We sell floor-care appliances to two retail chains, which reopen our prices every year.
We need a robot that vacuums and mops home floors in one pass and charges on our present dock.

1. Volume is 60,000 a year. It is a middle-priced product and cost counts at every price round, so motors, cells and bearings should be catalogue sizes with several sources.
2. It drives under furniture with 95 mm clear beneath, and its body passes between chair legs 370 mm apart. Soft parts that fold may reach further.
3. It weighs 3.5 kg at most, dry.
4. It holds at least 0.2 litres of dust and 0.25 litres of water. It stays balanced with both full, even when the mop is taken off.
5. Suction is 5,000 Pa on the highest setting.
6. The battery is 14.4 V and lasts 2 hours 40 minutes on the lowest setting, at a mean of 13.5 W.
7. It travels at 0.25 m/s or faster on hard floors and short rugs, and crosses rounded sills 10 mm high.
8. It sweeps dirt from at least 40 mm outside its body, for corners.
9. It maps rooms, stops at stairs and doesn't mark furniture.
10. The dock has two sprung pins, 40 mm apart and 37 mm above the floor, which meet the robot's rear with 19 V and 0.6 A. Infrared beams at 38 kHz guide it in.
11. No water drips while it stands still.
12. Owners empty, fill and free it of hair without tools. Changing the battery or worn brushes may take a cross-head screwdriver.

We assemble in-house. Our suppliers offer plastic and rubber moulding, die casting, sheet metal, stamping, turning, milling, gear cutting, extrusion, cold heading, springs, die-cutting, textiles, plating and circuit boards.

The designer's answer:

**What 34 N on three wheels means**

Heights are from the floor; x runs sideways and y rearward from the middle. Full, the robot weighs (3.1 + 0.3 + 0.05) × 9.81 = 34 N. I estimate that the mop pad carries 6 N and the roller 2 N. The pad presses about 100 mm behind the axle, so the caster, 118 mm ahead of it, takes at least 6 × 100 / 118 = 5 N. That leaves (34 − 13) / 2 = 10.5 N a wheel, or about 15 N with the mop off. A knock at 0.3 m/s brings 0.5 × 3.45 × 0.3² = 0.16 J.

**Fitting everything under 95 mm**

The body is a disc 330 mm across and 83 mm high. From the front come caster, battery, roller between the wheels, dust bin and blower, with the water tank under the rear deck.

| Choice | Taken | Alternative, and why it loses |
|---|---|---|
| Laser scanner | Inside the front, at z 42 to 66, behind a window in the bumper | Roof turret: its 13 mm head on this body makes 96 mm |
| Wheel motor | On the arm's pivot, 55 mm ahead of the axle | In line with the wheel: 39 mm of motor and encoder would reach from x 99 to 60, into the roller's tunnel, which ends at 81 |
| Balance | 345 g of steel ahead of the axle | Less water: the same moment takes 0.345 × 75 / 96 = 0.27 kg out of a 0.3 kg tank |
| Roller mount | Floating frame, 5 mm up and 2 mm down | Fixed: every edge under the roller would lift the robot |
| Wetting the pad | A small pump pushes air into a sealed tank | A vented tank over wicks goes on dripping at rest |

The scanner's place costs it the view to the rear.

**Keeping the nose down**

Tank and bin lie behind the axle. Three plates of 75 x 40 x 5 mm sit 75 mm ahead of it and move the centre of mass forward by 0.345 × (75 − 3) / 3.105 = 8 mm. I estimate that it then lies only 3 mm ahead of the axle with everything full and the mop off.

**Wheels that follow the floor**

Each wheel hangs on a trailing arm that drops 28°, or 25 mm. A spring pulls with about 15 N at a lever of 29 mm, which gives 15 × 29 / 54.7 = 8 N at the wheel. The rest of the weight rests on a stop over the axle.

Thrust acts 40 mm below the pivot. Above (10.5 × 54.7 − 15 × 29) / 40 = 3.5 N a wheel, it starts to lift the full body with its mop on. Empty, the caster takes about 7 N and a wheel only (30 − 15) / 2 = 7.5 N, so the springs alone may lift the body a little, until the pad presses less. That helps at sills, but can open the lift switch. So that switch stops the drives only when the drop sensors also see no floor.

**Gears and torque**

| Axis | Need | Available |
|---|---|---|
| Wheel, 56:1, 85 rpm | Pad drag at friction 0.5: 1.5 N × 0.034 m = 0.05 N m; a 10 mm edge with the mop off: 15 × 0.034 × sin 45° = 0.36 N m | 0.15 N m rated, 0.6 peak |
| Roller, 6.7:1, 1,300 rpm | Rug drag, to be tested | 0.04 N m, or 2 N at the blades; 0.15 peak |
| Side brush, 39:1, 120 rpm | Tip drag, to be tested | 0.018 N m, or 0.2 N at the tips; 0.06 peak |

Wheel speed is π × 0.068 × 85 / 60 = 0.30 m/s. The last wheel stage has module 0.8. At peak its teeth carry 0.6 / 0.0176 = 34 N, so the pinion's roots see 34 / (4.5 × 0.8 × 0.3) = 31 MPa, and 8 MPa at rated torque. Acetal yields at about 65 MPa and bears about 20 in long fatigue, so it takes both. The axle's bronze bush, 5 mm in bore and 8 mm long, carries about 23 N, or 0.6 MPa.

**Dirt, air and water**

The 41 mm roller works in a mouth of 155 x 39.5 mm. A silicone bellows joins its floating hood to the bin's well, so the suction path stays shut as the frame moves. Air then passes flap, mesh, pleated filter and a 40 W blower.

The bin is 177 x 43 x 42 mm inside. Less filter space and finger grips, that leaves about 0.25 litres. The tank has 192 cm² of floor and 16.4 mm of depth, so about 0.3 litres after baffles and filler. Its air port closes on a foam ring; no water coupling is needed.

**Materials and processes at 60,000 a year**

| Pieces | Material | Process, and what it asks |
|---|---|---|
| Chassis, top shell, bumper and strip, panel, lid, hatch | PC-ABS | Injection moulded; 0.6° draft; shut-off edges of chassis and shell lean 3° |
| Wheel housings and hubs, brush frame, guard, roller core, bin well, duct, mop plate | ABS | Injection moulded; slides for side openings |
| Gear cases and covers | PA6-GF30 | Injection moulded, thin walls |
| Gears, side pinion, caster shell | Acetal | Injection moulded, gated clear of the teeth; slides for the side brush's prongs |
| Three motor pinions | Brass | Turned, broached, hobbed |
| Bin, tank, windows | PC | Moulded; tank welded on a ridge; sensor windows die-cut |
| Roller blades, side brush arms | TPE | Moulded over their hard parts |
| Facings | TPE | Extruded, cut to length and stuck on |
| Tyres; bellows, fill plug | EPDM; silicone | Compression moulded |
| Gaskets and seals | Foam, EPDM | Die-cut |
| Ballast; contacts | Zinc-plated steel; nickel-plated brass | Stamped |
| Axles; caster stem | Steel | Turned; cold headed |

**Feeling walls and stairs**

The bumper moves 3 mm and presses one switch on each side. Its two light springs absorb little of the knock; stops take the rest. Soft facings stand out 1.2 mm. The bumper has one at z 21 to 27.5 and, as furniture with a higher lower edge would miss that, another at z 71 to 75. Two more at the upper height cover the rear, clear of the contacts. They leave 6° free on each side of the middle for the dock receivers' windows, where a flat face still stops at 166.2 × cos 6° = 165.3 mm, just off the body's 165. In the wider gaps at the sides it stops at 166.2 × cos 6.75° = 165.05 mm, too close for moulding tolerances. Three sensors look down, and the front one lies 39 mm ahead of the caster's contact: 0.13 s at full speed.

**Bought parts, leads and board**

Bought are brushed motors of sizes 360, 385 and 300, a 698 bearing, four 18650 cells, blower, scanner, air pump and filter. The main board lies over the battery. Each pin-out on it has its own plug, so a lead's end there fits only where it does no harm. Leads have slack at the arms, the brush frame and the battery. I estimate 8.4 A with all peaks at once, behind a 10 A fuse.

**Building and servicing it**

The chassis takes drop sensors and caster, then the brush frame, the wheel arms and their housings. Side drive, bin well, duct, blower, pump, ballast, scanner and board follow from above. The top shell is screwed on from below; bumper, battery, roller, side brush and tank come last. In use, bin and tank lift or slide out, and the guard opens on two latches. Two screws free the battery hatch.

The side brush snaps onto two prongs at its gear's end, as a screw there would keep owners without a screwdriver from the hair beneath. I estimate a prong's stiffness at 45 N/mm. It bends by 0.225 mm, which takes 10 N; on its 45° flank, at friction 0.2, that is 10 × 1.2 / 0.8 = 15 N of pull. So the brush comes off at about 30 N.

**Check against the brief**

| Need | Verdict |
|---|---|
| 1. Cost | Not costed: parts, moulds and assembly time must be priced before release |
| 1. Catalogue sizes | Met for brushed motors, cells and bearing; missed for blower and scanner, whose seats are particular; each needs a second maker who builds to our seat, at a price still to be quoted |
| 2. Height 95 mm | 83 mm on the arm stops; thrust, or the springs when it is empty, can lift the body. 5.5 mm at the axle put its rear edge past 95 mm, so the lift must be worked out, and the springs weakened if need be |
| 2. Width 370 mm | Met: 331 mm over the facing |
| 3. Mass 3.5 kg | Met: 3.1 kg |
| 4. Dust, water | Met: about 0.25 and 0.3 litres |
| 4. Balance when full | To be tested; the 3 mm margin is thin: work it out from weighed parts, also for pulling away, and add ballast if it fails |
| 5. Suction 5,000 Pa | The blower's rating, which leaves nothing for leaks or the 70 Pa that lift the flap: missed at the mouth, so it needs a stronger blower |
| 6. Run time | 14.4 × 2.5 / 13.5 = 2.67 h, with no reserve for ageing, so it needs cells of 3 Ah, for 3.2 h; to be tested. Full suction gives about 40 minutes |
| 7. Speed 0.25 m/s | 0.30 m/s by gearing; rugs to be tested |
| 7. Sills 10 mm | To be tested: the wheels have the torque, but the caster's roller has a radius of only 10 mm and the roller's guard hangs 6.5 mm above the floor; the grip needed on a rounded sill must be worked out, and the caster's roller enlarged if the tyres lack it |
| 8. Reach 40 mm | Met: 135 + 80 − 165 = 50 mm |
| 9. Mapping, stairs | To be tested; no sensor looks down at the rear, so it could back off a stair onto someone below. The controller therefore lets neither wheel roll back, even in a turn or at the dock, except over floor that the drop sensors have crossed since it was last set down |
| 9. No marks | Missed in part: the facings meet tall flat faces all round, once the bumper's are lengthened at the sides, but hard plastic stays bare below z 21, above z 75, between the bumper's two facings, at the rear below z 71 and, at every height, in gaps of 35 mm at the middle of the rear and up to 39 mm on each side, where a chair leg can touch it; will the buyer accept that? |
| 10. Dock | Met for the pins' spacing and height: contacts 13 mm wide, 40 mm apart, flat from z 33 to 40. The receivers suit 38 kHz; the charger for 19 V and 0.6 A has still to be drawn. To be tested: the pins' reach past the rear facings, which keep a flat dock 0.3 mm further off, and homing, in which the robot must first drive up nose first, then turn and back in |
| 11. No drips | To be tested: the pump's valves must stay shut at 180 Pa, and half a tank of air pushes out 0.5 ml for each degree it warms. The pad must hold that, or the tank needs a valve |
| 12. Tools | Met for bin, tank, main roller and battery. To be tested: the pull that unsnaps the caster's roller, and the side brush's grip of about 30 N, which must yield to a hand but not to a rug |

The gear cases have only grease and close fits against dust. There are no brakes and no separate stop button: the start button stops the drives.

**Open points**

None of these is settled in the model that follows:

- Pricing, a stronger blower, cells of 3 Ah, longer bumper facings and the charger's circuit: hold up release.
- Trial of the reversing rule at a stair: holds up release.
- Trial of the side brush's grip, and the buyer's word on the bare hard plastic: hold up release, as moulds depend on them.
- Second makers of blower and scanner: hold up release, unless the buyer agrees to start with one each.

design.py (build123d, millimetres) builds the pieces and their assembly, and ends with product, the parts list, where each made piece names the folder of its shop programs. Its other words: bodies: what moves as one, the first standing still; joins: how the copies of a body hold; joints: a tree, each at 0 in the pose drawn; after: joints that move first; stops: copies that meet at the end of a range; couples: gears, screws, belts and cables; followers: pushed along until they touch; rolls: how it runs on the floor; springs: their two ends; cables: drawn only; order: each copy with the way it comes from, and how far; show: about six seconds of the product at work; along: threaded on before the wire is fixed; bends: pressed aside as the other moves; limbs: a latch, tab or flap that bends as part of its piece; yearly: how many are made in a year; spec: the ratings, loads, sizes and flows of such a product; turn: leaves its place by turning; drives: what moves each axis. Part 1 of 5:

FILE: design.py
"""Robot vacuum and mop, 330 x 83. It drives toward -y; its left side is +x."""

import functools
import math

from build123d import *


# Mouldings
WALL = 2.8  # chassis, top shell and bumper
THIN = 1.6  # gear cases, bin and small covers
RIB = 2
DRAFT = 0.6
SHUT_OFF = 3  # the lean of an edge along which the halves of a mould shut on each other
SCREW, SMALL_SCREW, SWITCH_SCREW = 2.9, 2.2, 2  # thread-forming screws
PILOT = {SCREW: 2.32, SMALL_SCREW: 1.76, SWITCH_SCREW: 1.6}  # at the mouth
CLEAR = {SCREW: 3.3, SMALL_SCREW: 2.6}
BOSS = {SCREW: 6, SMALL_SCREW: 4.6}
GATE_SINK = 0.5  # room for the mark of a gate, at the tank's top and in the side brush's hub
CRUSH, CRUSH_RIB = 0.1, 1.2  # crush ribs in the seats of the ball bearing: bite and diameter
FOAM, FOAM_GAP = 3, 2.1  # foam gaskets: as cut, and as they sit
PIN_D, PIN_L, ARM_PIN_L, PIN_SPARE = 2, 12, 14, 0.7  # ISO 2338 gear pins, and the room over their ends, as their length may be 0.5 off
PIN_PRESS, PIN_SEAT, PIN_RUN = 1.98, 2.05, 2.15  # their holes in case, cover and gear

# Body
RADIUS, HEIGHT = 165, 83
BELLY = 10  # floor clearance
BELLY_KNEE, BELLY_BLEND, RIM_Z = 125, 50, 21.5
BELLY_R = 143  # where the belly ends behind the bumper
LEDGE_Z, LEDGE_R = 24, 150.5
LEDGE_TOP = LEDGE_Z + WALL
WING_Y = 1.5  # the wings' front edges start here on the belly's edge
WING_SLOPE = 44
NOTCH_X, NOTCH_Y, NOTCH_D = 33, -140.5, 7
DECK_Y, DECK_X, DECK_Z = 64, 134.5, 29.6  # the raised deck over the tank
DECK_TOP = DECK_Z + WALL
LABEL = (8, 56, -85, -19)
WELL = (84, -104)
WELL_D, TOWER_D, TOWER_Z = 9.5, 7.5, 64
FLOOR_RIBS = [(24, -122, 80, -122), (-78, -122, -24, -122), (22, -98, 105, -98), (60, -78, 122, -78), (60, -58, 96.5, -58), (-96.5, -58, -61, -58), (-96.5, -44, -61, -44),
              (34, -140, 34, -90), (56, -130, 56, -90), (82, -104, 82, -21), (-82, -60, -82, -21)]  # from and to
CELL_X, CELL_Y = (8, 34, 61), (-86, -65, -44, -23)
CELL_RIBS = [*[(-19, y, CELL_X[-1], y) for y in CELL_Y], *[(x, CELL_Y[0], x, CELL_Y[-1]) for x in CELL_X]]
WEIGHT, WEIGHT_R, WEIGHT_PLATES = (75, 40, 5), 3, 3  # steel plates on those ribs keep the caster down when the tank is full
WEIGHT_HOLE, WEIGHT_SPARE, WEIGHT_COLLAR = 6.3, 0.8, (9, 0.8)  # they drop over two bosses, which end short of the screws' collars
LEAD_FORKS = [(s * x, -122) for x in (33, 48) for s in (1, -1)]  # on a floor rib
TOWERS = [(-46, -102), (143.5, -14), (-143.5, -14), (112, 88), (-112, 88), (63, 132), (-63, 136)]  # hidden screw wells
DOWEL_D, DOWEL_H, DOWEL_PLAY, DOWEL_SLOT = 2.2, 2.8, 0.1, 1  # moulded pins that locate what is screwed on

# Top
SHELL_TOP = 80.7
SHELL_UNDER = SHELL_TOP - WALL
EDGE_R = 5
STEP_IN, STEP_OUT = 142, 155.5  # the step that the bumper's lip slides on
PANEL_R = 152
PANEL_SCREWS = [(s * x, y) for x, y in ((58, -112), (80, 118)) for s in (1, -1)]
PANEL_SEAT, SHELL_SPRUE = 73.5, (0, 12)
ROOF_RIBS = [*[(-x, y, x, y) for x, y in ((70, -124), (100, -103), (116, -82), (130, -50), (138, -26), (138, 2), (138, 24))],
             *[(s * x, y0, s * x, y1) for x, y0, y1 in ((76, -118, 24), (112, -84, 116), (136, -30, 86)) for s in (1, -1)],
             (40, -134, 40, 24), (-40, -134, -40, -50), (-40, -26, -40, 24)]  # from and to; the last two leave a gap over the battery's plug
LID_X, LID_Y1 = 95, 102
LID_AXIS_Y, LID_AXIS_Z, LID_PEG, LID_OPEN = 37, 79.1, 3, 95
LID_R = HEIGHT - LID_AXIS_Z
KNUCKLES, KNUCKLE_W = (-66, -22, 22, 66), 10
MAGNETS, MAGNET_D, MAGNET_T, MAGNET_SEAT = [(60, 98), (-60, 98)], 5, 1, 1.1  # two pairs hold the lid shut with about 4 N
DIMPLE, DIMPLE_DEPTH = (-13, 13, 103, 114), 4  # for a fingertip under the lid's tab
BUTTONS = [(-13, -12), (13, -12)]
BUTTON_D, BUTTON_TRAVEL, BUTTON_PLAY = 13, 0.25, 0.4
BUTTON_BOARD = (60, 20, 1.6)
BUTTON_BOARD_Z = 69.9
BUTTON_SCREWS = [(-26, -12), (26, -12)]
TACT_H = 5
VENT_X0, VENT_X1, VENT_Z, VENT_PITCH, VENT_COUNT = 102, 122, 44, 5, 6
CONTACT_X, CONTACT_W, CONTACT_T, CONTACT_Z = 20, 13, 0.5, 41
CONTACT_SCREW_Y, CONTACT_Y = 155.5, 162.3
SKIRT_BACK = 0.4  # the foot of the skirt's ends, behind the wings' edges

# Bumper
BUMPER_Z, BUMPER_STROKE, BUMPER_ROCK = 19.5, 3, 0.7
BUMPER_END_X, BUMPER_END_Y, BUMPER_END_SLOPE = 146, -4, 38
LIP_R, LIP_Z, LIP_TOP = 148, 78.1, 80.5
SLOT_Z0, SLOT_Z1, SLOT_ANGLE = 35, 65, 76
PANE_T, PANE_LAP = 2, 2.5
FACING_Z0, FACING_Z1, FACING_T, FACING_ANGLE = 21, 27.5, 1.2, 84
UPPER_Z0, UPPER_Z1, REAR_ANGLES = 70.7, 75.3, (6, 82.5)  # upper facings, over the vents; those at the rear run between these bearings from straight behind
STRIP_Z, STRIP_R, STRIP_SEAT, STRIP_BOSS_Z, STRIP_BOSS_TOP = 16.8, 148, 18.7, 20.6, 31.5
STRIP_SCREW_R, STRIP_SCREW_ANGLES, STRIP_BOSS_D = 158, (17, 55.5, 83), 5.2
PEG_D, PEGS = 5, [(s * x, y) for x, y in ((80, -130), (152, -5.5)) for s in (1, -1)]
PEG_SLOTS = [(0.5, 4.2), (4.4, 5.2)]  # side play and travel, front and rear: a knock on a flank swings that side in to its stop
BUMPER_SPRING_X, BUMPER_SPRING_Y, BUMPER_SPRING_Z = 66, -145.5, 29.6
BUMPER_SPRING_D, BUMPER_SPRING_WIRE, BUMPER_SPRING_L = 5, 0.35, 14
BUMPER_SWITCH_X, BUMPER_SWITCH_Y, BUMPER_SWITCH_Z = 50.5, -138.5, LEDGE_TOP + 1.6
PADDLE_X, PADDLE_Y, PADDLE_Z = 55, -147, (27.3, 32.3)  # it meets the lever's tip after 0.7 and presses it flat at the stop

# Sensors
DROP_ANGLES, DROP_R, DROP_Z = (0, 66, -66), 147.5, 18.5
DROP_L, DROP_W = 30, 8
DROP_HOOK_Z, DROP_BARB_W = LEDGE_TOP + 4, 3.2
DROP_NOTCH = (38.6, 157.5)  # in the strip: width, radial reach
DROP_BOARD = (24, 5.8, 1)
DROP_LEAD, DROP_SLOT = 8, (10.2, 5)  # the lead from the sensor's middle, and the slot that passes its JST PH plug of 9.8 x 4.5
EYE_PANE, EYE_PANE_X = (13, 6, 1), 7.1  # infrared windows
BEACON_BOARD, BEACON_Y, BEACON_Z = (52, 9, 1.6), 154.5, 67.4  # the dock's beams are received at the rear, over the contacts
BEACON_SCREWS, BEACON_EYES = [(22, BEACON_Y), (-22, BEACON_Y)], [(9, 156.3), (-9, 156.3)]
BEACON_PANE_Y, BEACON_PANE_Z = 162.8, 72.5
PROXIMITY = [(0, 148.5), (-78, 147.5)]  # bearing and radius
PROXIMITY_Z = 42
SCANNER_Z, SCANNER_D, SCANNER_BASE, SCANNER_HEAD, SCANNER_EARS = 42, 39, 10.5, 13, 23.5

# Caster
CASTER_Y, CASTER_RECESS, CASTER_ROOF, CASTER_BOSS_TOP = -117, 49, 29, 38
CASTER_TRAIL, CASTER_ROLLER_D, CASTER_ROLLER_W, CASTER_ROLLER_END = 9, 20, 21, 14
CASTER_SHELL_D, CASTER_MOUTH_D, CASTER_MOUTH_Z, CASTER_WAIST, CASTER_SHELL_TOP = 46, 30, 5.5, 17, 23
CASTER_PIN_D, CASTER_PIN_L = 3, 28
STEM_D, STEM_L, STEM_HEAD, STEM_KNURL = 4, 15, (7, 1.4), 5.5

# Battery
HATCH = (-64, -11, -108, -17.2)
HATCH_T = 2
HATCH_SCREWS = [(-15.5, -83), (-15.5, -28)]
HATCH_SEAT, HATCH_CUP = 12.4, 14
TONGUES, TONGUE_W = (-56, -35), 5.5
BAY = (-59.5, -20.5, -95, -24)  # four 18650 cells, two by two
BAY_TOP = 52
PACK = (37, 68, 37)
PACK_SOCKET = (-40, -29, BAY_TOP - 2)  # on the pack, under a window in the bay's roof

# Wheels
TRACK, WHEEL_D, TYRE_W, WHEEL_Y = 216, 68, 17, 10
HUB_D, TREAD_D, TREAD_BLOCKS, HUB_KEYS = 58, 64, 16, 8
TYRE_SIPES = (3.5, 5.7)  # from the sidewall
WELL_X0, WELL_X1, WELL_X2 = 97.5, 118, 134  # inner edge, step, outer edge
WELL_Y0, WELL_Y1, ARM_WELL_Y0, ARM_WELL_Y1 = -35, 48, -40, 29
HOUSING_Y0, HOUSING_ROOF, HOUSING_STEP, HOUSING_EAR = -63.5, 57, 120.5, 3
HOUSING_SCREWS = [(101, -69.5), (128, 39), (101, 56)]
HOUSING_DOWELS, EAR_W, GUSSET_T, GUSSET_H = [(108, -69.5), (108, 56)], 9.4, 1.5, 12
PIVOT_Z, ARM_DROP = 40, 28
ARM_X, ARM_FLOOR, ARM_DEPTH = 118, 1.8, 11.8
ARM_COVER_T = 1.8
WHEEL_STAGES = [(0.5, 44), (0.6, 50), (0.8, 44)]  # module and teeth of each wheel
PINION_TEETH, SHIFT, BACKLASH = 12, 0.3, 0.07  # shift and backlash in modules
PINION_W, PINION_Z, PINION_PLAY, SHAFT_FLAT = 4.5, 2.3, 0.02, 0.3  # the flat of a motor's shaft starts at PINION_Z
MOTOR_PLATE = 1.5  # under the heads of the M2.5 screws, which then engage one diameter
CLUSTER_WHEEL_W, CLUSTER_W, SECOND_WHEEL_W, SIDE_WHEEL_W = 3.3, 7.8, 4, 2.8
JOURNAL_D, JOURNAL_Z, SLEEVE_D, SLEEVE_L, STUB_D = 30.8, -20.2, 32.6, 24, 8
ARM_SCREWS = [(43, 17.6), (43, -17.6), (-8, 6.5), (-8, -6.5)]
LUG_R, LUG_LEAN, LUG_D = 30, 14, 4
SPRING_X, SPRING_D, SPRING_WIRE, SPRING_L = 125, 7, 0.9, 76
DROP_SWITCH_X, DROP_SWITCH_Y, DROP_STOP_Y = 127, -29.5, -35.25
AXLE_D, AXLE_HUB_D, AXLE_GEAR_D, AXLE_TIP_D = 5, 4.6, 6, 4
WHEEL_BUSH = (5, 9, 8)
AXLE_Z0, AXLE_Z1, AXLE_PLAY, AXLE_TAPER, AXLE_CHAMFER = -16.5, 14.6, 0.04, 0.5, 0.3  # from the arm's inner face
AXLE_STEPS = (0.5 - WHEEL_BUSH[2], ARM_FLOOR + 0.2, ARM_DEPTH - 0.3)

# Roller
ROLLER_Y, ROLLER_D = 13, 41
ROLLER_Z = ROLLER_D / 2
ROLLER_X0, ROLLER_X1 = -73, 78.5
CORE_D, SLEEVE_T, BLADE_T = 23, 1.5, 1.4
BLADES, ROWS, ROW_TWIST, ROW_PHASE, ROW_L = 3, 6, 38, -2, 74  # rubber blades and bristle rows
ROW_X = (ROLLER_X0 + ROLLER_X1) / 2
BLADE_NOTCH_X, TUFT_PITCH = 26, 5
BACKING_W, BACKING_T, ROW_SLOT = 5.4, 0.6, 3  # the tape that the tufts are woven into lies under the lips of a T-slot
ROLLER_BEARING = (8, 19, 6)  # 698
ROLLER_BUSH = (6, 10, 6)
HEX_AF, HEX_L, HEX_HUB = 5, 4.4, 6
OPENING = (-95.5, 95.5, -17, 52)
MOUTH = (-75, 80, -7, 32.5)
GUARD_X, GUARD_Y0, GUARD_Y1, GUARD_Z, GUARD_STEP_Y = 94.5, -16.1, 46.5, 6.5, 8
LATCH_X, LATCH_W, SCOOP_D, SCOOP_RIM = 79, 12, 19, (1.5, 0.8)
LATCH_Y, LATCH_T, LATCH_GAP, LATCH_TOP, LATCH_BITE, LATCH_TAB = 44.1, 1.2, 2.6, 22.4, 0.7, (8.5, 11)
LATCH_EDGE = LATCH_Y + 2 * LATCH_T + LATCH_GAP + 0.3  # of the frame's window, where the barb hooks
SCRAPER_X, SCRAPER_T, SCRAPER_TRAIL, SCRAPER_Z = 66, 1.2, 2.8, 0.6
TAB_X, TAB_W = 45, 10
GUARD_LIP = (1.4, 1.6, 0.6)  # thickness, reach into the tunnel and lead-in
TUNNEL_X, TUNNEL_R, FRAME_WALL = 79.5, 21.5, 1.8
FLANGE_Z = BELLY + WALL
FLANGE_TOP = FLANGE_Z + RIB
HINGE_Y, HINGE_Z, HINGE_D, FRAME_LIFT, FRAME_SINK = -30, 22, 4, 7, 2.5  # the roller rides on the floor, and follows it 5 up and 2 down
HINGE_X, KEEPER_Y, KEEPER_DOWEL = 72, -37, 6
TONGUE_X, TONGUE_Y = 50, OPENING[3] + 4  # the frame's lower stop
KEEPER_Z = HINGE_Z + HINGE_D / 2 + 0.2
HOOD_X, HOOD_Y0, HOOD_Y1, HOOD_TOP = 48, 10, 30, 59
PORT = (-42, 42, 40.5, 54.5)  # the dirt's way into the bin: x and z
THROAT_Y, THROAT_FLANGE = HOOD_Y1 - 0.1, 1.2
FOLDS, FOLD_DEPTH, FOLD_WALL = 2, 6.5, 0.5  # of silicone, 40 Shore A, so that the frame floats under its own weight
IDLER_TEETH, ROLLER_TEETH, MOTOR_LEAN = 34, 22, 35
ROLLER_CASE_X, ROLLER_CASE_DEPTH = TUNNEL_X + FRAME_WALL, 10.2
ROLLER_EARS, ROLLER_EAR_Z = [(9, 15.5), (9, -15.5)], 8.6
ROLLER_CASE_SCREW = (55.6, 0)

# Side brush
BRUSH_X, BRUSH_Y, BRUSH_Z, BRUSH_HUB_D = -103, -87, 8.5, 22
BRUSH_ARM_R, BRUSH_TIP_R, BRUSH_ANGLE, BRUSH_ARMS = 41, 80, 49, 3
BRUSH_POCKET, BRUSH_SQUARE, BRUSH_SEAT = 28, 5, 10.6
PRONG, PRONG_BITE, PRONG_SPLIT = 3.2, 0.3, 1.6  # the two prongs that hold the brush: width over both, barb and the gap between them
BRUSH_NECK_D, BRUSH_BOSS_D, BRUSH_NECK_Z, BRUSH_CAP_TOP = 18.6, 9, 11, 12.8  # the hard hub in its rubber cap
DISH_X, DISH_Y, DISH_D, DISH_Z = -107, -82, 84, 17
RAMP_X, RAMP_Y, RAMP_L = -77, -84, 70
SIDE_MODULE, SIDE_TEETH, SIDE_OUT_TEETH, SIDE_HEADING = 0.5, 40, 42, -42
SIDE_DEPTH, SIDE_LEVEL, SIDE_CASE_R, SIDE_SHAFT_D = 13.2, 3.5, 13, 7
SIDE_EARS, SIDE_PIN_Z = [(20, 16), (20, -16)], (0, 1.5)

# Bin and fan
TRAY_X, TRAY_Y0, TRAY_Y1 = 92.5, 42, 95.4
TRAY_SCREWS, TRAY_EAR_Z = [(98, 74), (-98, 74)], 41
BIN_X, BIN_Y0, BIN_Y1, BIN_TOP = 90, 44.5, 91.2, 78
BIN_Z = DECK_TOP + RIB
AIR_WINDOW = (-46, 46, 41, 69)  # x and z
FILTER = (100, 8, 38)
FILTER_Y = BIN_Y1 - THIN - 0.25 - FOAM_GAP
BIN_GASKET_W, MESH_T, GUIDE_T = 3.5, 0.4, 1.8
FLAP, FLAP_ROOT, FLAP_OPEN = (86, 18, 0.5), 3, 80
CATCHES = [(53, BIN_Y0, -1), (64, BIN_Y1, 1)]  # x, wall and its outward way
CATCH_W, CATCH_T, CATCH_L, CATCH_HOOK, CATCH_BITE = 10, 1.2, 13, 9, 0.7
FLUTE_W, FLUTE_DEPTH, FLUTE_R, KEY_X = 14, 2.6, 3.2, 49  # the catches lie in flutes; only the front ones take the well's keys
DUCT_X, DUCT_Y, DUCT_TOP, DUCT_ROOF, DUCT_W = 52, 104, 73, 45, 42
FAN_Y, FAN_D, FAN_INLET, FAN_H, FAN_EARS, FAN_EAR_ANGLES = 133, 56, 28, 19, 33, (22, 158, 215)
GASKET_T, FAN_COLLAR = 1.5, 1.2  # the blower is screwed down on collars, which set the gasket's squeeze
DUCT_Z, FAN_Z = DECK_TOP + FOAM_GAP, DUCT_ROOF + FAN_COLLAR
EXHAUST_X, EXHAUST_Y0, EXHAUST_Y1, FOAM_X, FOAM_T = 44, 105, 125, 88, 10
SPEAKER = (-88, 116)
PUMP_X, PUMP_Y, PUMP_Z, PUMP_D, PUMP_EARS = -47, 135, 50, 17, 12
AIR_PORT_Y, BARB_TOP, SPIGOT_X = 148, 38, 4
PORT_SEAL_D, PORT_SEAL_T, PORT_SEAL_Z = 12, 4, DECK_Z + 2.6  # closed-cell foam, squeezed by 30 %
AIR_PORTS = [(PUMP_X + s * SPIGOT_X, AIR_PORT_Y) for s in (1, -1)]  # to the tank, and from the open air

# Tank and mop
TANK_X, TANK_Y, TANK_Z, TANK_TOP, TANK_R, TANK_WALL = 130.5, 64.6, 8.6, 27, 164.5, 2
RAIL_X, RAIL_Y0, RAIL_Y1, RAIL_RAMP = 131, 68, 93, (4, 2)
GRIPS, GRIP_D = [(22, 158), (-22, 158)], 18  # finger hollows in the tank's rear wall
WELD_RIDGE, TRACK_DEPTH, SEAL_LAND = (0.6, 0.4), 0.8, 0.4
TANK_LATCH, LATCH_BEND = (38.5, 49.5, 128, 151), 3.2  # a sprung tongue in the deck
FILL, FILL_D, PLUG_TAB, TETHER, STUD_D = (96, 102), 12, 16, 18, 3
OUTLETS, WICK_D = [(x, 84) for x in (-90, -30, 30, 90)], 6
PAD_X, PAD_Y, PAD_R, PAD_T, HEM = 133, 64, 161, 4, 4
PAD_PILE, PAD_STITCH = 1, (112, 170)  # the pile that the floor presses flat, with about 6 N; the seam's place and length
PLATE_X, PLATE_Y, PLATE_R, EAR_Y = 134, 62.5, 164.5, 77
PLATE_HOOK_Y, PLATE_HOOK_W, PLATE_HOOK_Z = 86, 9, 19.5
PLATE_LATCH_X, PLATE_BARB = TANK_X + 1.15, (0.8, 7.4)  # the latch's inner face; reach and width of its barb
PLATE_DETENT = (2.6, 0.6, 3)  # length, rise and height of the ridge ahead of each latch
TAPES, TAPE = [(0, 102), (0, 138)], (130, 16)

# Main board
BOARD = (-68, 70, -95, -31)
BOARD_Z, BOARD_T, BOARD_NOTCH, BOARD_TAB = 62, 1.6, 26, (-79, -39.5)
BOARD_SCREWS = [(x, y) for x in (-40, 64) for y in (-89, -48)]
JST = {  # series: pitch, amperes a pin, the header's length beyond its pins, its two long faces and its height, and the height with the plug
    "ZH": (1.5, 1, 3, -1.3, 2.2, 4.5, 5.6), "PH": (2, 2, 3.9, -1.7, 2.8, 6, 8), "XH": (2.5, 3, 4.9, -2.35, 3.4, 7, 9.8)}
PLUGS = {  # series and ways: each pin-out has a plug of its own, so a lead fits only where it does no harm
    "Two-way": ("PH", 2), "Four-way": ("PH", 4), "Six-way": ("PH", 6), "Scanner": ("PH", 5), "Fan": ("PH", 7),
    "Small motor": ("ZH", 2), "Speaker": ("ZH", 3), "Key": ("ZH", 4), "Dock": ("XH", 2), "Roller": ("XH", 4), "Battery": ("XH", 7)}
SOCKETS = {  # plug, x, y, turn
    "speaker": ("Speaker", -62, -35, 0), "battery": ("Battery", -47, -35, 0), "pump": ("Small motor", -33.2, -35, 0), "dock": ("Dock", -26, -35, 0), "fan": ("Fan", -13, -35, 0),
    "buttons": ("Key", 0, -35, 0), "roller": ("Roller", 60, -35, 0), "left wheel": ("Six-way", 66, -61, -90), "left lift": ("Two-way", 66, -73, -90),
    "left drop": ("Four-way", 53, -91, 180), "left bump": ("Two-way", 43, -91, 180), "obstacle": ("Four-way", 33, -91, 180), "scanner": ("Scanner", 21, -91, 180),
    "front drop": ("Four-way", -28, -91, 180), "right bump": ("Two-way", -57, -91, 180), "wall": ("Four-way", -64, -88, 90), "right drop": ("Four-way", -64, -76, 90),
    "side": ("Small motor", -64, -66, 90), "right lift": ("Two-way", -64, -58, 90), "right wheel": ("Six-way", -64, -46, 90), "beacon": ("Four-way", -72.5, -35, 0)}
PLUG_H = {plug: JST[series][-1] for plug, (series, _) in PLUGS.items()}

# Motors: can diameter and length, shaft diameter and length, boss diameter and height, screw pitch and thread
WHEEL_MOTOR = (27.7, 32.6, 2.3, 9, 10, 2, 16, 2.5)
ROLLER_MOTOR = (27.7, 37.8, 2.3, 9, 10, 2, 16, 2.5)
SIDE_MOTOR = (24.4, 12.3, 2, 7, 6, 1.2, 17, 2)
SWITCH_PINS, SWITCH_HINGE, SWITCH_T, SWITCH_LIFT = 6.5, (-5.4, 5.3), 5.8, 12.5  # 13 x 6 lever microswitch


def centres(module, *counts):
    """Centre distance of two gears."""
    return module * sum(counts) / 2


def polar(radius, angle, x=0, y=0):
    return x + radius * math.cos(math.radians(angle)), y + radius * math.sin(math.radians(angle))


def on_rim(radius, bearing):
    """A place by its bearing from straight ahead, left positive."""
    return polar(radius, bearing - 90)


def both(*places):
    return [(s * x, *rest) for x, *rest in places for s in (1, -1)]


def slope(angle):
    return math.tan(math.radians(angle))


# Worked-out places
WHEEL_Z = WHEEL_D / 2
PORT_Z = (PORT[2] + PORT[3]) / 2
ARM_PINS = [sum(centres(m, PINION_TEETH, z) for m, z in WHEEL_STAGES[:k]) for k in (1, 2)]
ARM_L = sum(centres(m, PINION_TEETH, z) for m, z in WHEEL_STAGES)
ARM_TILT = math.degrees(math.asin((PIVOT_Z - WHEEL_Z) / ARM_L))
PIVOT_Y = WHEEL_Y - polar(ARM_L, ARM_TILT)[0]
ARM_SHAPE = [(0, 13.2), (ARM_PINS[1], 17.9), (ARM_L, 20.8)]
LUG_Y, LUG_Z = polar(LUG_R, 90 + LUG_LEAN, PIVOT_Y, PIVOT_Z)
SPRING_Y = LUG_Y + LUG_D / 2
IDLER_U = centres(WHEEL_STAGES[1][0], ROLLER_TEETH, IDLER_TEETH)
CLUSTER_U = IDLER_U + centres(WHEEL_STAGES[1][0], IDLER_TEETH, PINION_TEETH)
ROLLER_MOTOR_U = CLUSTER_U + ARM_PINS[0]
ROLLER_CASE_SHAPE = [(0, 9.6), (IDLER_U, 13), (ROLLER_MOTOR_U, 14.2)]
SIDE_PINS = [centres(SIDE_MODULE, PINION_TEETH, SIDE_OUT_TEETH) + k * centres(SIDE_MODULE, PINION_TEETH, SIDE_TEETH) for k in (0, 1)]
SIDE_MOTOR_U = SIDE_PINS[1] + centres(SIDE_MODULE, PINION_TEETH, SIDE_TEETH)
SIDE_CASE_SHAPE = [(0, SIDE_CASE_R), (SIDE_MOTOR_U, SIDE_CASE_R)]
STRIP_SCREWS = both(*[on_rim(STRIP_SCREW_R, a) for a in STRIP_SCREW_ANGLES])
SCANNER_SCREWS = [polar(SCANNER_EARS, a) for a in (90, 210, 330)]
FAN_SCREWS = [polar(FAN_EARS, a) for a in FAN_EAR_ANGLES]
PUMP_SCREWS = [(PUMP_X + s * PUMP_EARS, PUMP_Y - 12) for s in (1, -1)]
ARM = {s: Plane((s * ARM_X, PIVOT_Y, PIVOT_Z), (0, *polar(1, -ARM_TILT)), (s, 0, 0)).location for s in (1, -1)}
ROLLER_DRIVE = Plane((ROLLER_CASE_X, ROLLER_Y, ROLLER_Z), (0, *polar(1, 90 + MOTOR_LEAN)), (1, 0, 0)).location
SIDE_DRIVE = Location((BRUSH_X, BRUSH_Y, LEDGE_TOP), (0, 0, SIDE_HEADING))
ROLLER = Plane((0, ROLLER_Y, ROLLER_Z), (0, 1, 0), (1, 0, 0)).location
FOLD_Y0, FOLD_Y1 = THROAT_Y + THROAT_FLANGE - 0.1, TRAY_Y0 - THROAT_FLANGE + 0.1
FOLD_FLANK = (FOLD_Y1 - FOLD_Y0) / (2 * FOLDS)
WEIGHT_PLACE = Location(((CELL_X[0] + CELL_X[1]) / 2, CELL_Y[1], SCANNER_Z))
WEIGHT_HOLES, WEIGHT_H = both(((CELL_X[1] - CELL_X[0]) / 2, 0)), WEIGHT_PLATES * WEIGHT[2]
DROP_SENSORS = [Location((*on_rim(DROP_R, a), DROP_Z), (0, 0, a)) for a in DROP_ANGLES]


def point(place, *local):
    return tuple(round(v, 3) for v in (place * Pos(*local)).position)


TONGUE_Z = HINGE_Z + (TONGUE_Y - HINGE_Y) * slope(FRAME_SINK) - (HINGE_Z - FLANGE_Z) / math.cos(math.radians(FRAME_SINK))
PROXIMITY_SENSORS = [Location((*on_rim(r, a), PROXIMITY_Z), (0, 0, a)) for a, r in PROXIMITY]
SIDE_SCREWS = [point(SIDE_DRIVE, *ear)[:2] for ear in SIDE_EARS]
WEIGHT_SCREWS = [point(WEIGHT_PLACE, *hole)[:2] for hole in WEIGHT_HOLES]


# Sketches and features that the pieces share


def rect(x0, x1, y0, y1, radius=0, grow=0):
    with BuildSketch() as sketch:
        with Locations(((x0 + x1) / 2, (y0 + y1) / 2)):
            Rectangle(abs(x1 - x0) + 2 * grow, abs(y1 - y0) + 2 * grow)
        if radius:
            fillet(sketch.vertices(), radius + grow)
    return sketch.sketch


def rects(length, width, places, radius=0):
    with BuildSketch() as sketch:
        with Locations(*places):
            RectangleRounded(length, width, radius) if radius else Rectangle(length, width)
    return sketch.sketch


def discs(diameter, places=((0, 0),)):
    with BuildSketch() as sketch:
        with Locations(*places):
            Circle(diameter / 2)
    return sketch.sketch


def ribbed(diameter, stub=False):
    """A seat, or a stub, whose six crush ribs grip a ring of this diameter."""
    way = 1 if stub else -1
    ribs = discs(CRUSH_RIB, [polar(diameter / 2 + way * (CRUSH - CRUSH_RIB / 2), 60 * k) for k in range(6)])
    return discs(diameter - 0.1) + ribs if stub else discs(diameter + 0.1) - ribs


def locating_holes(diameter, hole, slot):
    """A round hole for one dowel, and for the other a slot that points at it."""
    wide, along = diameter + DOWEL_PLAY, math.degrees(math.atan2(slot[1] - hole[1], slot[0] - hole[0]))
    with BuildSketch() as sketch:
        add(discs(wide, [hole]))
        with Locations(slot):
            SlotOverall(wide + DOWEL_SLOT, wide, rotation=along)
    return sketch.sketch


def grid(ribs, width):
    """Straight ribs along x or y, each from one point to another."""
    with BuildSketch() as sketch:
        add([rect(x0, x1, y0, y1, grow=width / 2) for x0, y0, x1, y1 in ribs])
    return sketch.sketch


def outline(*corners):
    """A polygon; a third number at a corner rounds it."""
    turns = sum(a[0] * b[1] - a[1] * b[0] for a, b in zip(corners, corners[1:] + corners[:1]))
    with BuildSketch() as sketch:
        Polygon(*[c[:2] for c in (corners if turns > 0 else corners[::-1])], align=None)
        for x, y, *radius in corners:
            if radius:
                fillet(sketch.vertices().sort_by_distance((x, y, 0))[0], radius[0])
    return sketch.sketch


def wrapped(circles, grow=0):
    """The outline of a belt round circles (x, radius) that lie along x."""
    circles = [(x, r + grow) for x, r in circles]
    turns = [180, *(math.degrees(math.acos((a[1] - b[1]) / (b[0] - a[0]))) for a, b in zip(circles, circles[1:])), 0]
    with BuildSketch() as sketch:
        with BuildLine():
            for k, (x, r) in enumerate(circles):
                CenterArc((x, 0), r, turns[k + 1], turns[k] - turns[k + 1])
                if k:
                    Line(polar(circles[k - 1][1], turns[k], circles[k - 1][0]), polar(r, turns[k], x))
            mirror(about=Plane.XZ)
        make_face()
    return sketch.sketch


def teeth(module, count, shift, gap_ahead=False):
    """Involute teeth of 20 degrees, with a tooth or a gap on +x."""
    pitch = module * count / 2
    base, tip, root = pitch * math.cos(math.radians(20)), pitch + module * (1 + shift), pitch - module * (1.25 - shift)
    involute = lambda r: math.tan(math.acos(base / r)) - math.acos(base / r)
    half = lambda r: math.degrees((math.pi / 2 + 2 * shift * slope(20) - BACKLASH) / count + involute(pitch) - involute(r))
    foot, step, edges = max(root, base), 360 / count, []
    for k in range(count):
        at = (k + gap_ahead / 2) * step
        for side in (-1, 1):
            edges.append(Edge.make_three_point_arc(*(polar(r, at + side * half(r)) for r in (foot, (foot + tip) / 2, tip))))
            if foot > root:
                edges.append(Edge.make_line(*(polar(r, at + side * half(foot)) for r in (root, foot))))
        edges.append(Edge.make_line(polar(tip, at - half(tip)), polar(tip, at + half(tip))))
        edges.append(Edge.make_line(polar(root, at + half(foot)), polar(root, at + step - half(foot))))
    return Sketch([Face(Wire(edges))])


def drafted(sketch, z0, z1, angle=DRAFT, plane=Plane.XY, end_r=0):
    """The sketch at z0, extruded to z1 and narrowing by the draft angle on the way (widening, if it is negative); end_r rounds its edges at z1."""
    solids, way = [], plane.z_dir * math.copysign(1, z1 - z0)
    for face in sketch.faces():
        solid = Solid.extrude(plane.offset(z0) * face, plane.z_dir * (z1 - z0))
        sides = [f for f in solid.faces() if abs(f.normal_at().dot(way)) < 0.5]
        solid = solid.draft(sides, Plane(plane.offset(z0).origin, z_dir=way), angle) if angle else solid
        solids.append(solid.fillet(end_r, solid.faces().sort_by(Axis((0, 0, 0), way))[-1].edges()) if end_r else solid)
    return solids


def pad(*extrusion, **options):
    add(drafted(*extrusion, **options))


def pocket(*extrusion, **options):
    add(drafted(*extrusion, **options), mode=Mode.SUBTRACT)


def level(edges, z):
    """Those of the edges that lie flat at this height."""
    return edges.filter_by(lambda edge: all(abs((edge @ share).Z - z) < 0.001 for share in (0, 0.3, 1)))


def holes(diameter, places, z0, z1, plane=Plane.XY):
    pocket(discs(diameter, places), z0, z1, 0, plane)


def pilots(thread, places, mouth, end, plane=Plane.XY):
    """Cored holes for thread-forming screws."""
    pocket(discs(PILOT[thread], places), mouth, end, 0.52, plane)


def turned(*corners, at=(0, 0), half_angle=180, mode=Mode.ADD):
    """A profile (radius, z) revolved about an upright axis, all round or to each side of straight ahead."""
    plane = Plane((*at, 0), (*on_rim(1, -half_angle), 0), (*on_rim(1, -half_angle - 90), 0))
    return revolve((plane * outline(*corners)).faces(), Axis((*at, 0), (0, 0, 1)), 2 * half_angle, mode=mode)


SIDE_ON = Plane.YZ  # sketches of (y, z), extruded along x
END_ON = Plane((0, 0, 0), (1, 0, 0), (0, -1, 0))  # sketches of (x, z), extruded along -y


def front_zone(x, y, angle):
    """All that lies ahead of two slanted edges which pass through (x, y) and (-x, y)."""
    far, near = (200, y + (200 - x) * slope(angle)), (x - 20, y - 20 * slope(angle))
    return outline((200, -200), far, near, (-near[0], near[1]), (-far[0], far[1]), (-200, -200))


def wing_zone(inset=0):
    return front_zone(BELLY_R - 1, WING_Y + inset * math.hypot(1, slope(WING_SLOPE)), WING_SLOPE)


def rear_segment(half_width, front, radius, corner=0):
    """The part of a disc that lies behind a straight edge: tank, mop plate and pad."""
    with BuildSketch() as sketch:
        Circle(radius)
        add(rect(-half_width, half_width, front, 200), mode=Mode.INTERSECT)
        if corner:
            fillet(sketch.vertices(), corner)
    return sketch.sketch


# Chassis


def ramp(inset):
    """The smooth swelling in the side brush's dish, which combs the bristles down."""
    axis_z, low = 32, BELLY + 0.3 + inset
    with BuildPart() as swelling:
        with BuildSketch(Plane.YZ.offset(RAMP_X)):
            with BuildLine():
                edge = ThreePointArc((RAMP_Y - RAMP_L / 2, low + 5), (RAMP_Y, low), (RAMP_Y + RAMP_L / 2, low + 5))
                Polyline(edge @ 1, (RAMP_Y + RAMP_L / 2, axis_z), (RAMP_Y - RAMP_L / 2, axis_z), edge @ 0)
            make_face()
        revolve(axis=Axis((RAMP_X, 0, axis_z), (0, 1, 0)))
    return swelling.part


@functools.cache
def chassis_form(inset):
    """The chassis as a solid block with its underside shaped, moved inward by inset."""
    t, rim, bend = inset, RADIUS - inset, WALL / 2 + inset
    with BuildPart() as dish:
        turned((0, 5), (DISH_D / 2 + 12, 5), (DISH_D / 2 + 12, BELLY - 4 + t), (DISH_D / 2 - 15, DISH_Z + t, 30 + t), (0, DISH_Z + t), at=(DISH_X, DISH_Y))
        add(ramp(t), mode=Mode.SUBTRACT)
    with BuildPart() as form:
        top = [(rim + 0.5, 90)] if t else [(rim, DECK_TOP), (rim - 3, DECK_TOP), (rim - 3, 85)]
        turned((0, BELLY + t), (BELLY_KNEE - t / 7, BELLY + t, BELLY_BLEND - t), (rim - 0.15, RIM_Z + 0.75 * t, 3.2 - t), *top, (0, top[-1][1]))
        # step behind the bumper, with its two notches
        pocket(wing_zone(t) - discs(2 * (BELLY_R - t - 0.2)), 0, LEDGE_Z + t, end_r=bend)
        pocket(discs(NOTCH_D + 2 * t, both((NOTCH_X, NOTCH_Y))), 0, LEDGE_Z + t, end_r=bend)
        add(dish.part, mode=Mode.SUBTRACT)
        pocket(discs(BRUSH_POCKET + 2 * t, [(BRUSH_X, BRUSH_Y)]), 0, LEDGE_Z + t, end_r=bend)
        pocket(discs(CASTER_RECESS + 2 * t, [(0, CASTER_Y)]), 0, CASTER_ROOF + t, end_r=bend)
        pocket(rect(-DECK_X, DECK_X, DECK_Y, 200, 2, t), 0, DECK_Z + t, end_r=bend)
        # battery bay under its hatch
        pocket(rect(*HATCH[:3], HATCH[3] + 10, 5, t + 0.01), 9, BELLY + HATCH_T + t)
        pocket(discs(9.2 + 2 * t, HATCH_SCREWS), 9, HATCH_CUP + t)
        pocket(rect(*BAY, 3, t), 9, BAY_TOP + t, end_r=bend)
        # deep wells for the top shell's screws
        pocket(discs(WELL_D + 2 * t, [WELL]) + discs(TOWER_D + 2 * t, TOWERS), 9, TOWER_Z + t)
        # finger scoops at the guard's latches
        with Locations(*both((LATCH_X, OPENING[3], BELLY - 1))):
            Sphere(SCOOP_D / 2 + t, rotation=(0, 0, -90), mode=Mode.SUBTRACT)
    return form.part


def housing_outline(side, inset=0, radius=0):
    """The plan of a wheel's well and housing; radius rounds the inside of its corners, but for the one beside the motor."""
    x0, x1, x2 = WELL_X0 - RIB + inset, HOUSING_STEP - inset, WELL_X2 + RIB - inset
    y0, y1, y2 = HOUSING_Y0 + inset, ARM_WELL_Y1 + 4.4 - inset, WELL_Y1 + RIB - inset
    convex, concave = ([radius + RIB - inset], [radius + inset]) if radius else ([], [])
    return outline(*[(side * x, *rest) for x, *rest in ((x0, y0), (x2, y0, *convex), (x2, y1, *convex), (x1, y1, *concave), (x1, y2, *convex), (x0, y2, *convex))])


def saddle_cuts(side):
    """The bores in which a gear arm swings, half in the chassis and half in the housing."""
    return [*drafted(discs(JOURNAL_D + 0.3, [(PIVOT_Y, PIVOT_Z)]), side * (WELL_X0 - 4), side * (WELL_X0 + 2), 0, SIDE_ON),
            *drafted(discs(STUB_D + 0.3, [(PIVOT_Y, PIVOT_Z)]), side * (WELL_X2 - 2), side * (WELL_X2 + 4), 0, SIDE_ON)]


def switch_place(x, y, z, tip):
    """A microswitch lies flat with its lever ahead, and the lever's tip outward (1) or toward the robot's middle (-1)."""
    way = math.copysign(1, x) * tip
    return Plane((x, y, z + SWITCH_T * (way > 0)), (way, 0, 0), (0, 0, -way)).location


def chassis_bosses():
    """Screw bosses inside the chassis: thread, places, foot and top."""
    return [(SCREW, both(*HOUSING_SCREWS), BELLY, PIVOT_Z),
            (SCREW, both((HINGE_X + 1, KEEPER_Y)), BELLY, KEEPER_Z),
            (SCREW, SIDE_SCREWS, BELLY, LEDGE_TOP + SIDE_DEPTH - THIN),
            (SCREW, [(x, y + CASTER_Y) for x, y in SCANNER_SCREWS], CASTER_ROOF, SCANNER_Z),
            (SCREW, [p for p in BOARD_SCREWS if p[0] < 0], BAY_TOP, BOARD_Z),
            (SCREW, [p for p in BOARD_SCREWS if p[0] > 0], BELLY, BOARD_Z),
            (SCREW, WEIGHT_SCREWS, BELLY, SCANNER_Z + WEIGHT_H - WEIGHT_SPARE),
            (SCREW, TRAY_SCREWS, DECK_Z, TRAY_EAR_Z),
            (SCREW, [(x, y + FAN_Y) for x, y in FAN_SCREWS], DECK_Z, DUCT_ROOF - RIB),
            (SCREW, PUMP_SCREWS, DECK_Z, PUMP_Z - 1),
            (SCREW, both((CONTACT_X, CONTACT_SCREW_Y)), DECK_Z, CONTACT_Z),
            (SMALL_SCREW, [on_rim(r, a) for a, r in PROXIMITY], LEDGE_Z, PROXIMITY_Z)]


def wing_ends(top):
    """The room ahead of the wings, whose ends lean back above the ledge"""
    return drafted(wing_zone(-0.1), LEDGE_Z, top, -SHUT_OFF)[0]


def exhaust_walls():
    """The two walls of the exhaust channel, with rounded roots, on their patch of the deck."""
    plan = rect(DUCT_X + 1, 122, EXHAUST_Y0 - 2.3, EXHAUST_Y0) + rect(EXHAUST_X, 99, EXHAUST_Y1, EXHAUST_Y1 + 2.3)
    with BuildPart() as walls:
        pad(rect(EXHAUST_X, 122, EXHAUST_Y0, EXHAUST_Y1, grow=5), DECK_Z, DECK_TOP, 0)
        pad(plan, DECK_Z, SHELL_UNDER - 6)
        fillet(level(walls.edges(), DECK_TOP).filter_by(Axis.X).sort_by(Axis.Y)[1:-1], 1.2)
    return walls.part

def make_chassis():
    switch_pins, switch_screws = (both((BUMPER_SWITCH_X + s * SWITCH_PINS / 2, BUMPER_SWITCH_Y)) for s in (1, -1))
    tower_top = TOWER_Z + WALL
    with BuildPart() as room:  # the inside, less all that stands in it
        add(chassis_form(WALL))
        # the roots of the step behind the bumper, the battery bay, the caster's recess, the screw wells on the deck and the deck's front wall are rounded
        fillet(room.edges().filter_by(GeomType.CIRCLE).filter_by(lambda edge: abs(edge.radius - BELLY_R + WALL) < 1 and edge.length > 30).group_by(Axis.Z)[0], WALL / 2)
        bay_roots = [(x, (BAY[2] + BAY[3]) / 2, FLANGE_Z + HATCH_T) for x in (BAY[0] - WALL, BAY[1] + WALL)]
        for root in (*bay_roots, (*polar(CASTER_RECESS / 2 + WALL, 45, 0, CASTER_Y), FLANGE_Z)):
            fillet(room.edges().sort_by_distance(root)[0], WALL / 2)
        fillet([edge for edge in level(room.edges(), DECK_TOP).filter_by(GeomType.CIRCLE) if edge.is_closed], WALL / 2)
        foot, knee = (DECK_Y - WALL + z * slope(DRAFT) for z in (FLANGE_Z, LEDGE_Z))
        pocket(outline((foot - WALL, BELLY), (foot - WALL, FLANGE_Z), (foot, FLANGE_Z, WALL / 2), (knee, LEDGE_Z), (DECK_Y, LEDGE_Z), (DECK_Y, BELLY)), 1 - WELL_X0, WELL_X0 - 1, 0, SIDE_ON)
        pocket(housing_outline(1) - housing_outline(1, RIB) + (housing_outline(-1) - housing_outline(-1, RIB)), BELLY, PIVOT_Z)
        for thread, places, foot, top in chassis_bosses():
            pocket(discs(BOSS[thread] - 0.3, places), top, foot, -DRAFT)
        pocket(discs(BOSS[SCREW], HATCH_SCREWS), HATCH_CUP, HATCH_CUP + 10)
        pocket(discs(STEM_D + 5, [(0, CASTER_Y)]), CASTER_ROOF, CASTER_BOSS_TOP)
        pocket(rects(RIB, 11, both((HINGE_X, HINGE_Y - 0.5))), BELLY, KEEPER_Z)
        # dowels for the hinge keepers and the wheel housings, each on a rib
        for (x, y), reach, top in (((HINGE_X + 1, KEEPER_Y - KEEPER_DOWEL), 3, KEEPER_Z), (HOUSING_DOWELS[0], 5.6, PIVOT_Z), (HOUSING_DOWELS[1], -5.6, PIVOT_Z)):
            pocket(rects(DOWEL_D + 0.2, abs(reach) + DOWEL_D + 0.2, both((x, y + reach / 2))), top, BELLY, -DRAFT)
            pocket(discs(DOWEL_D, both((x, y))), top, top + DOWEL_H, 4)
        # a fence behind each proximity sensor sets its aim
        for place in PROXIMITY_SENSORS:
            pocket(rect(-5, 5, 3.85, 5.15), 1.5, LEDGE_Z - PROXIMITY_Z, -0.52, Plane(place))
            pocket(rect(-0.6, 0.6, 1.6, 4), -0.2, LEDGE_Z - PROXIMITY_Z, -0.52, Plane(place))
        # collars that lead in and locate the top shell
        pocket(discs(BOSS[SCREW] + 4.6, TOWERS[1:3]), tower_top - 0.1, tower_top + 2)
        # the screw wells beside the wheels are joined to the wheels' walls
        pocket(rects(4, 8, both((WELL_X2 + RIB + 1, TOWERS[1][1]))), BELLY, PIVOT_Z - 0.2)
        # floor ribs
        pocket(grid(FLOOR_RIBS, 1.4), LEDGE_Z, BELLY, -DRAFT)
        pocket(grid(CELL_RIBS, 1.3), SCANNER_Z, BELLY, -DRAFT)
        # front walls of the wings
        for side in (1, -1):
            corners = [(x, WING_Y + 0.8 + (x - BELLY_R + 1) * slope(WING_SLOPE) + y) for x, y in ((148, 0), (RADIUS, 0), (RADIUS, 2.6), (148, 2.6))]
            pocket(outline(*[(side * x, y) for x, y in corners]), LEDGE_Z, DECK_TOP - 0.2)
        # forks that keep the front leads away from the scanner
        pocket(rects(2, 1.4, [(x + s * 2.6, y) for x, y in LEAD_FORKS for s in (1, -1)]), LEDGE_Z, LEDGE_Z + 8)
        # seats of the bumper's springs and switches
        seat_y = BUMPER_SPRING_Y + BUMPER_SPRING_L
        for side in (1, -1):
            x = side * BUMPER_SPRING_X
            pocket(rect(x - 4.1, x + 4.1, seat_y - 3, seat_y + THIN) - rect(x - 2.7, x + 2.7, seat_y - 4, seat_y), BUMPER_SPRING_Z + 3.5, BELLY, -DRAFT)
        pocket(rects(SWITCH_PINS + 4.6, 4.6, both((BUMPER_SWITCH_X, BUMPER_SWITCH_Y)), 2), LEDGE_Z, BUMPER_SWITCH_Z, 0)
        pocket(discs(SWITCH_SCREW - 0.1, switch_pins), LEDGE_Z, BUMPER_SWITCH_Z + 3, 0)
        # ledges for the drop sensors' hooks
        for place in DROP_SENSORS:
            pocket(rects(THIN + 0.4, 4.3, both((DROP_L / 2 + 0.9, 0))), LEDGE_Z - DROP_Z, DROP_HOOK_Z - DROP_Z, 0.52, Plane(place))
        # exhaust channel, speaker seat and hose spigots
        add(exhaust_walls(), mode=Mode.SUBTRACT)
        pocket(discs(31.4, [SPEAKER]) - discs(28.1, [SPEAKER]), DECK_Z, DECK_TOP + 4)
        pocket(discs(PORT_SEAL_D + 4, AIR_PORTS[:1]), DECK_Z, PORT_SEAL_Z + 1.8)
        pocket(discs(3.6, AIR_PORTS), DECK_Z, BARB_TOP)
    ledge = discs(2 * LEDGE_R) + discs(PEG_D + 6, PEGS[:2]) + rects(16, 25, both((LEDGE_R, PEGS[2][1] + 8.5))) + discs(7.4, SIDE_SCREWS) + discs(31, [(BRUSH_X, BRUSH_Y)])
    ledge += rects(DROP_L + 9, DROP_W + 1.5, [Pos(0, 0, -DROP_Z) * place for place in DROP_SENSORS])
    ledge += rects(8, 4, [(x, y + STRIP_BOSS_D / 2 + BUMPER_STROKE + 2) for x, y in STRIP_SCREWS[:2]])  # stops for the bumper's front bosses
    with BuildPart() as chassis:
        add(chassis_form(0))
        add(room.part, mode=Mode.SUBTRACT)
        pocket(wing_zone(-0.1) - ledge, BELLY, 90, 0)
        add(wing_ends(DECK_TOP + 1) - drafted(rect(-LEDGE_R - 8, LEDGE_R + 8, -250, 250), BELLY, HEIGHT, 0), mode=Mode.SUBTRACT)
        for side in (1, -1):  # blocks behind the charging contacts
            x = side * CONTACT_X
            pad(rect(x - 5, x + 5, CONTACT_Y - RIB, CONTACT_Y - 0.7) + rect(x - 0.8, x + 0.8, CONTACT_SCREW_Y, CONTACT_Y - 1), CONTACT_Z - 0.8, DECK_TOP - 1, -DRAFT)
        for x, y in both((LATCH_X, OPENING[3])):  # rims round the finger scoops
            (wide, high), r = SCOOP_RIM, SCOOP_D / 2
            turned((r - 0.1, BELLY + 0.1), (r + 0.1, BELLY - high, 0.4), (r + wide - 0.4, BELLY - high, 0.4), (r + wide, BELLY + 0.1), at=(x, y))
        # openings for roller and wheels
        pocket(rect(*OPENING), BELLY + 12, 5, -DRAFT)
        for side in (1, -1):
            pocket(rect(side * WELL_X0, side * WELL_X1, WELL_Y0, WELL_Y1) + rect(side * (WELL_X1 - 1), side * WELL_X2, ARM_WELL_Y0, ARM_WELL_Y1), BELLY, BELLY + 9, -DRAFT)
            add(saddle_cuts(side), mode=Mode.SUBTRACT)
            pocket(rect(side * ARM_X, side * (WELL_X2 - 0.5), PIVOT_Y - 8, PIVOT_Y + 2) & discs(2 * BELLY_R - 3), LEDGE_Z + 1, LEDGE_TOP + 1, 0)  # room for the dropped arm
            pocket(outline(*[(HINGE_Y + y, HINGE_Z + z, *r) for y, z, *r in ((-2.15, -2.1, 2), (2.15, -2.1, 2), (2.3, 3), (-2.3, 3))]), side * (HINGE_X - 2), side * (HINGE_X + 2), 0, SIDE_ON)
        pocket(rect(*LABEL, 3), BELLY - 1, BELLY + 0.3, 0)
        # screw holes
        for thread, places, foot, top in chassis_bosses():
            pilots(thread, places, top, max(foot + 1.4, top - 13))
        pilots(SCREW, HATCH_SCREWS, HATCH_CUP, HATCH_CUP + 9)
        pilots(SWITCH_SCREW, switch_screws, BUMPER_SWITCH_Z, LEDGE_Z)
        holes(CLEAR[SCREW], [WELL, *TOWERS], TOWER_Z, tower_top)
        pocket(locating_holes(BOSS[SCREW], *TOWERS[1:3]), tower_top, tower_top + 2, -10)
        # caster stem, side brush shaft, bumper pegs, drop sensors, hatch tongues and battery plug
        holes(STEM_D + 0.2, [(0, CASTER_Y)], CASTER_ROOF, CASTER_BOSS_TOP)
        holes(SIDE_SHAFT_D + 4.3, [(BRUSH_X, BRUSH_Y)], LEDGE_Z, LEDGE_TOP)
        for pegs, (play, travel) in zip((PEGS[:2], PEGS[2:]), PEG_SLOTS):
            pocket(rects(PEG_D + play, PEG_D + travel, [(x, y + travel / 2 - 0.05) for x, y in pegs], 2.4), LEDGE_Z, LEDGE_TOP, 0)
        for place in DROP_SENSORS:
            pocket(rects(DROP_L + 1, DROP_W + 0.6, [(0, 0)], 1), LEDGE_Z - DROP_Z, LEDGE_Z - DROP_Z - WALL / 2, -DRAFT, Plane(place))  # a flat seat in the ledge's rounded root
            pocket(rects(1.9, 4.3, both((DROP_L / 2 - 0.85, 0))) + rects(*DROP_SLOT, [(math.copysign(DROP_LEAD + 1.8, -place.position.X), 0)], 0.5), LEDGE_Z - DROP_Z, DROP_HOOK_Z - DROP_Z, 0, Plane(place))
        pocket(rects(TONGUE_W + 0.6, 5.5, [(x, HATCH[2] + 2.75) for x in TONGUES]), BELLY, BELLY + 6, -DRAFT)
        pocket(rects(TONGUE_W + 0.6, 4, [(x, HATCH[2] - 1) for x in TONGUES]), FLANGE_Z + 0.3, BELLY + 6, -DRAFT)
        pocket(rects(22, 7.6, [(PACK_SOCKET[0], PACK_SOCKET[1] + 0.4)], 1), BAY_TOP - WALL / 2, BAY_TOP + WALL, 0)
        # tank rails under their windows, the tank's latch and its air port
        pocket(rects(DECK_X - RAIL_X, RAIL_Y1 - RAIL_Y0, both(((RAIL_X + DECK_X) / 2 - 0.3, (RAIL_Y0 + RAIL_Y1) / 2))), DECK_Z - 2, DECK_TOP + 1, -DRAFT)
        front, rear, under = RAIL_Y0 + 1, RAIL_Y1 - 1, TANK_TOP - WALL
        for side in (1, -1):  # a ramp at the rail's rear end lifts the tank's flange on
            pad(outline((front, under), (rear, under), (rear, TANK_TOP - RAIL_RAMP[1]), (rear - RAIL_RAMP[0], TANK_TOP), (front, TANK_TOP)), side * RAIL_X, side * (DECK_X + 1), 0, SIDE_ON)
        x0, x1, y0, y1 = TANK_LATCH
        pocket(rect(x0 - 1.5, x1 + 1.5, y0, y1 + 1.5) - rect(x0, x1, y0 - 1, y1), DECK_Z, DECK_TOP + 1, 0)
        pad(outline((y1 - 5.2, DECK_Z), (y1 - 3.1, DECK_Z - 1.2), (y1 - 2.6, DECK_Z - 1.2), (y1 - 0.3, DECK_Z)), x0 + 2, x1 - 2, 0, SIDE_ON)  # 30 degrees each way
        holes(1.5, AIR_PORTS, DECK_Z, BARB_TOP)
        holes(PORT_SEAL_D + 0.4, AIR_PORTS[:1], DECK_Z, PORT_SEAL_Z)
    return chassis.part


def make_battery_hatch():
    with BuildPart() as hatch:
        pad(rect(*HATCH[:3], HATCH[3] + 10, 5, -0.25) & rect(-100, 0, -150, HATCH[3]), BELLY + HATCH_T, BELLY, 0)
        pocket(discs(CASTER_RECESS + 0.2, [(0, CASTER_Y)]), BELLY, BELLY + HATCH_T, 0)
        pad(discs(8.4, HATCH_SCREWS), BELLY + HATCH_T, HATCH_CUP)
        holes(6.1, HATCH_SCREWS, BELLY, HATCH_SEAT)
        holes(CLEAR[SCREW], HATCH_SCREWS, HATCH_SEAT, HATCH_CUP)
        # tongues that hook over the floor
        front, hook = HATCH[2] + 0.25, FLANGE_Z + 0.4
        for x in TONGUES:
            pad(outline((front, BELLY + 1), (front + 1.8, BELLY + 1), (front + 1.7, hook + 1.4), (front - 2, hook + 1.4), (front - 2, hook), (front, hook)), x - TONGUE_W / 2, x + TONGUE_W / 2, 0, SIDE_ON)
        # ribs that carry the pack
        pad(rects(1.2, PACK[1] - 8, [((BAY[0] + BAY[1]) / 2 + x, (BAY[2] + BAY[3]) / 2) for x in (-9, 9)]), BELLY + HATCH_T, BAY_TOP - 2 - PACK[2])
    return hatch.part


def make_counterweight_plate():
    with BuildPart() as plate:
        pad(rects(*WEIGHT[:2], [(0, 0)], WEIGHT_R), 0, WEIGHT[2], 0)
        holes(WEIGHT_HOLE, WEIGHT_HOLES, 0, WEIGHT[2])
    return plate.part


# Top


def top_form(inset):
    t, rim = inset, RADIUS - inset
    with BuildPart() as form:
        turned((0, DECK_TOP - t), (rim, DECK_TOP - t), (rim - 0.55, SHELL_TOP - t, EDGE_R - t), (0, SHELL_TOP - t))
        pocket(wing_zone(t + 0.4) - discs(2 * (STEP_IN - t)), SHELL_TOP + 1, SHELL_UNDER - t)
        pocket(discs(7 + 2 * t, PANEL_SCREWS), SHELL_TOP + 1, PANEL_SEAT - t)
        pocket(rect(*DIMPLE, 5, t), SHELL_TOP + 1, SHELL_TOP - DIMPLE_DEPTH - t, 10)
    return form.part


def vent_slots():
    return rects(VENT_X1 - VENT_X0, 2.2, both(*[((VENT_X0 + VENT_X1) / 2, VENT_Z + k * VENT_PITCH) for k in range(VENT_COUNT)]), 1)


def skirt_ends(top):
    """The room ahead of the skirt, whose ends lean forward"""
    return drafted(wing_zone(SKIRT_BACK), DECK_TOP - 1, top, SHUT_OFF)[0]


def contact_notches():
    return drafted(rects(CONTACT_W + 1.4, 30, both((CONTACT_X, RADIUS + 5))), DECK_TOP - 1, CONTACT_Z + 1, SHUT_OFF)
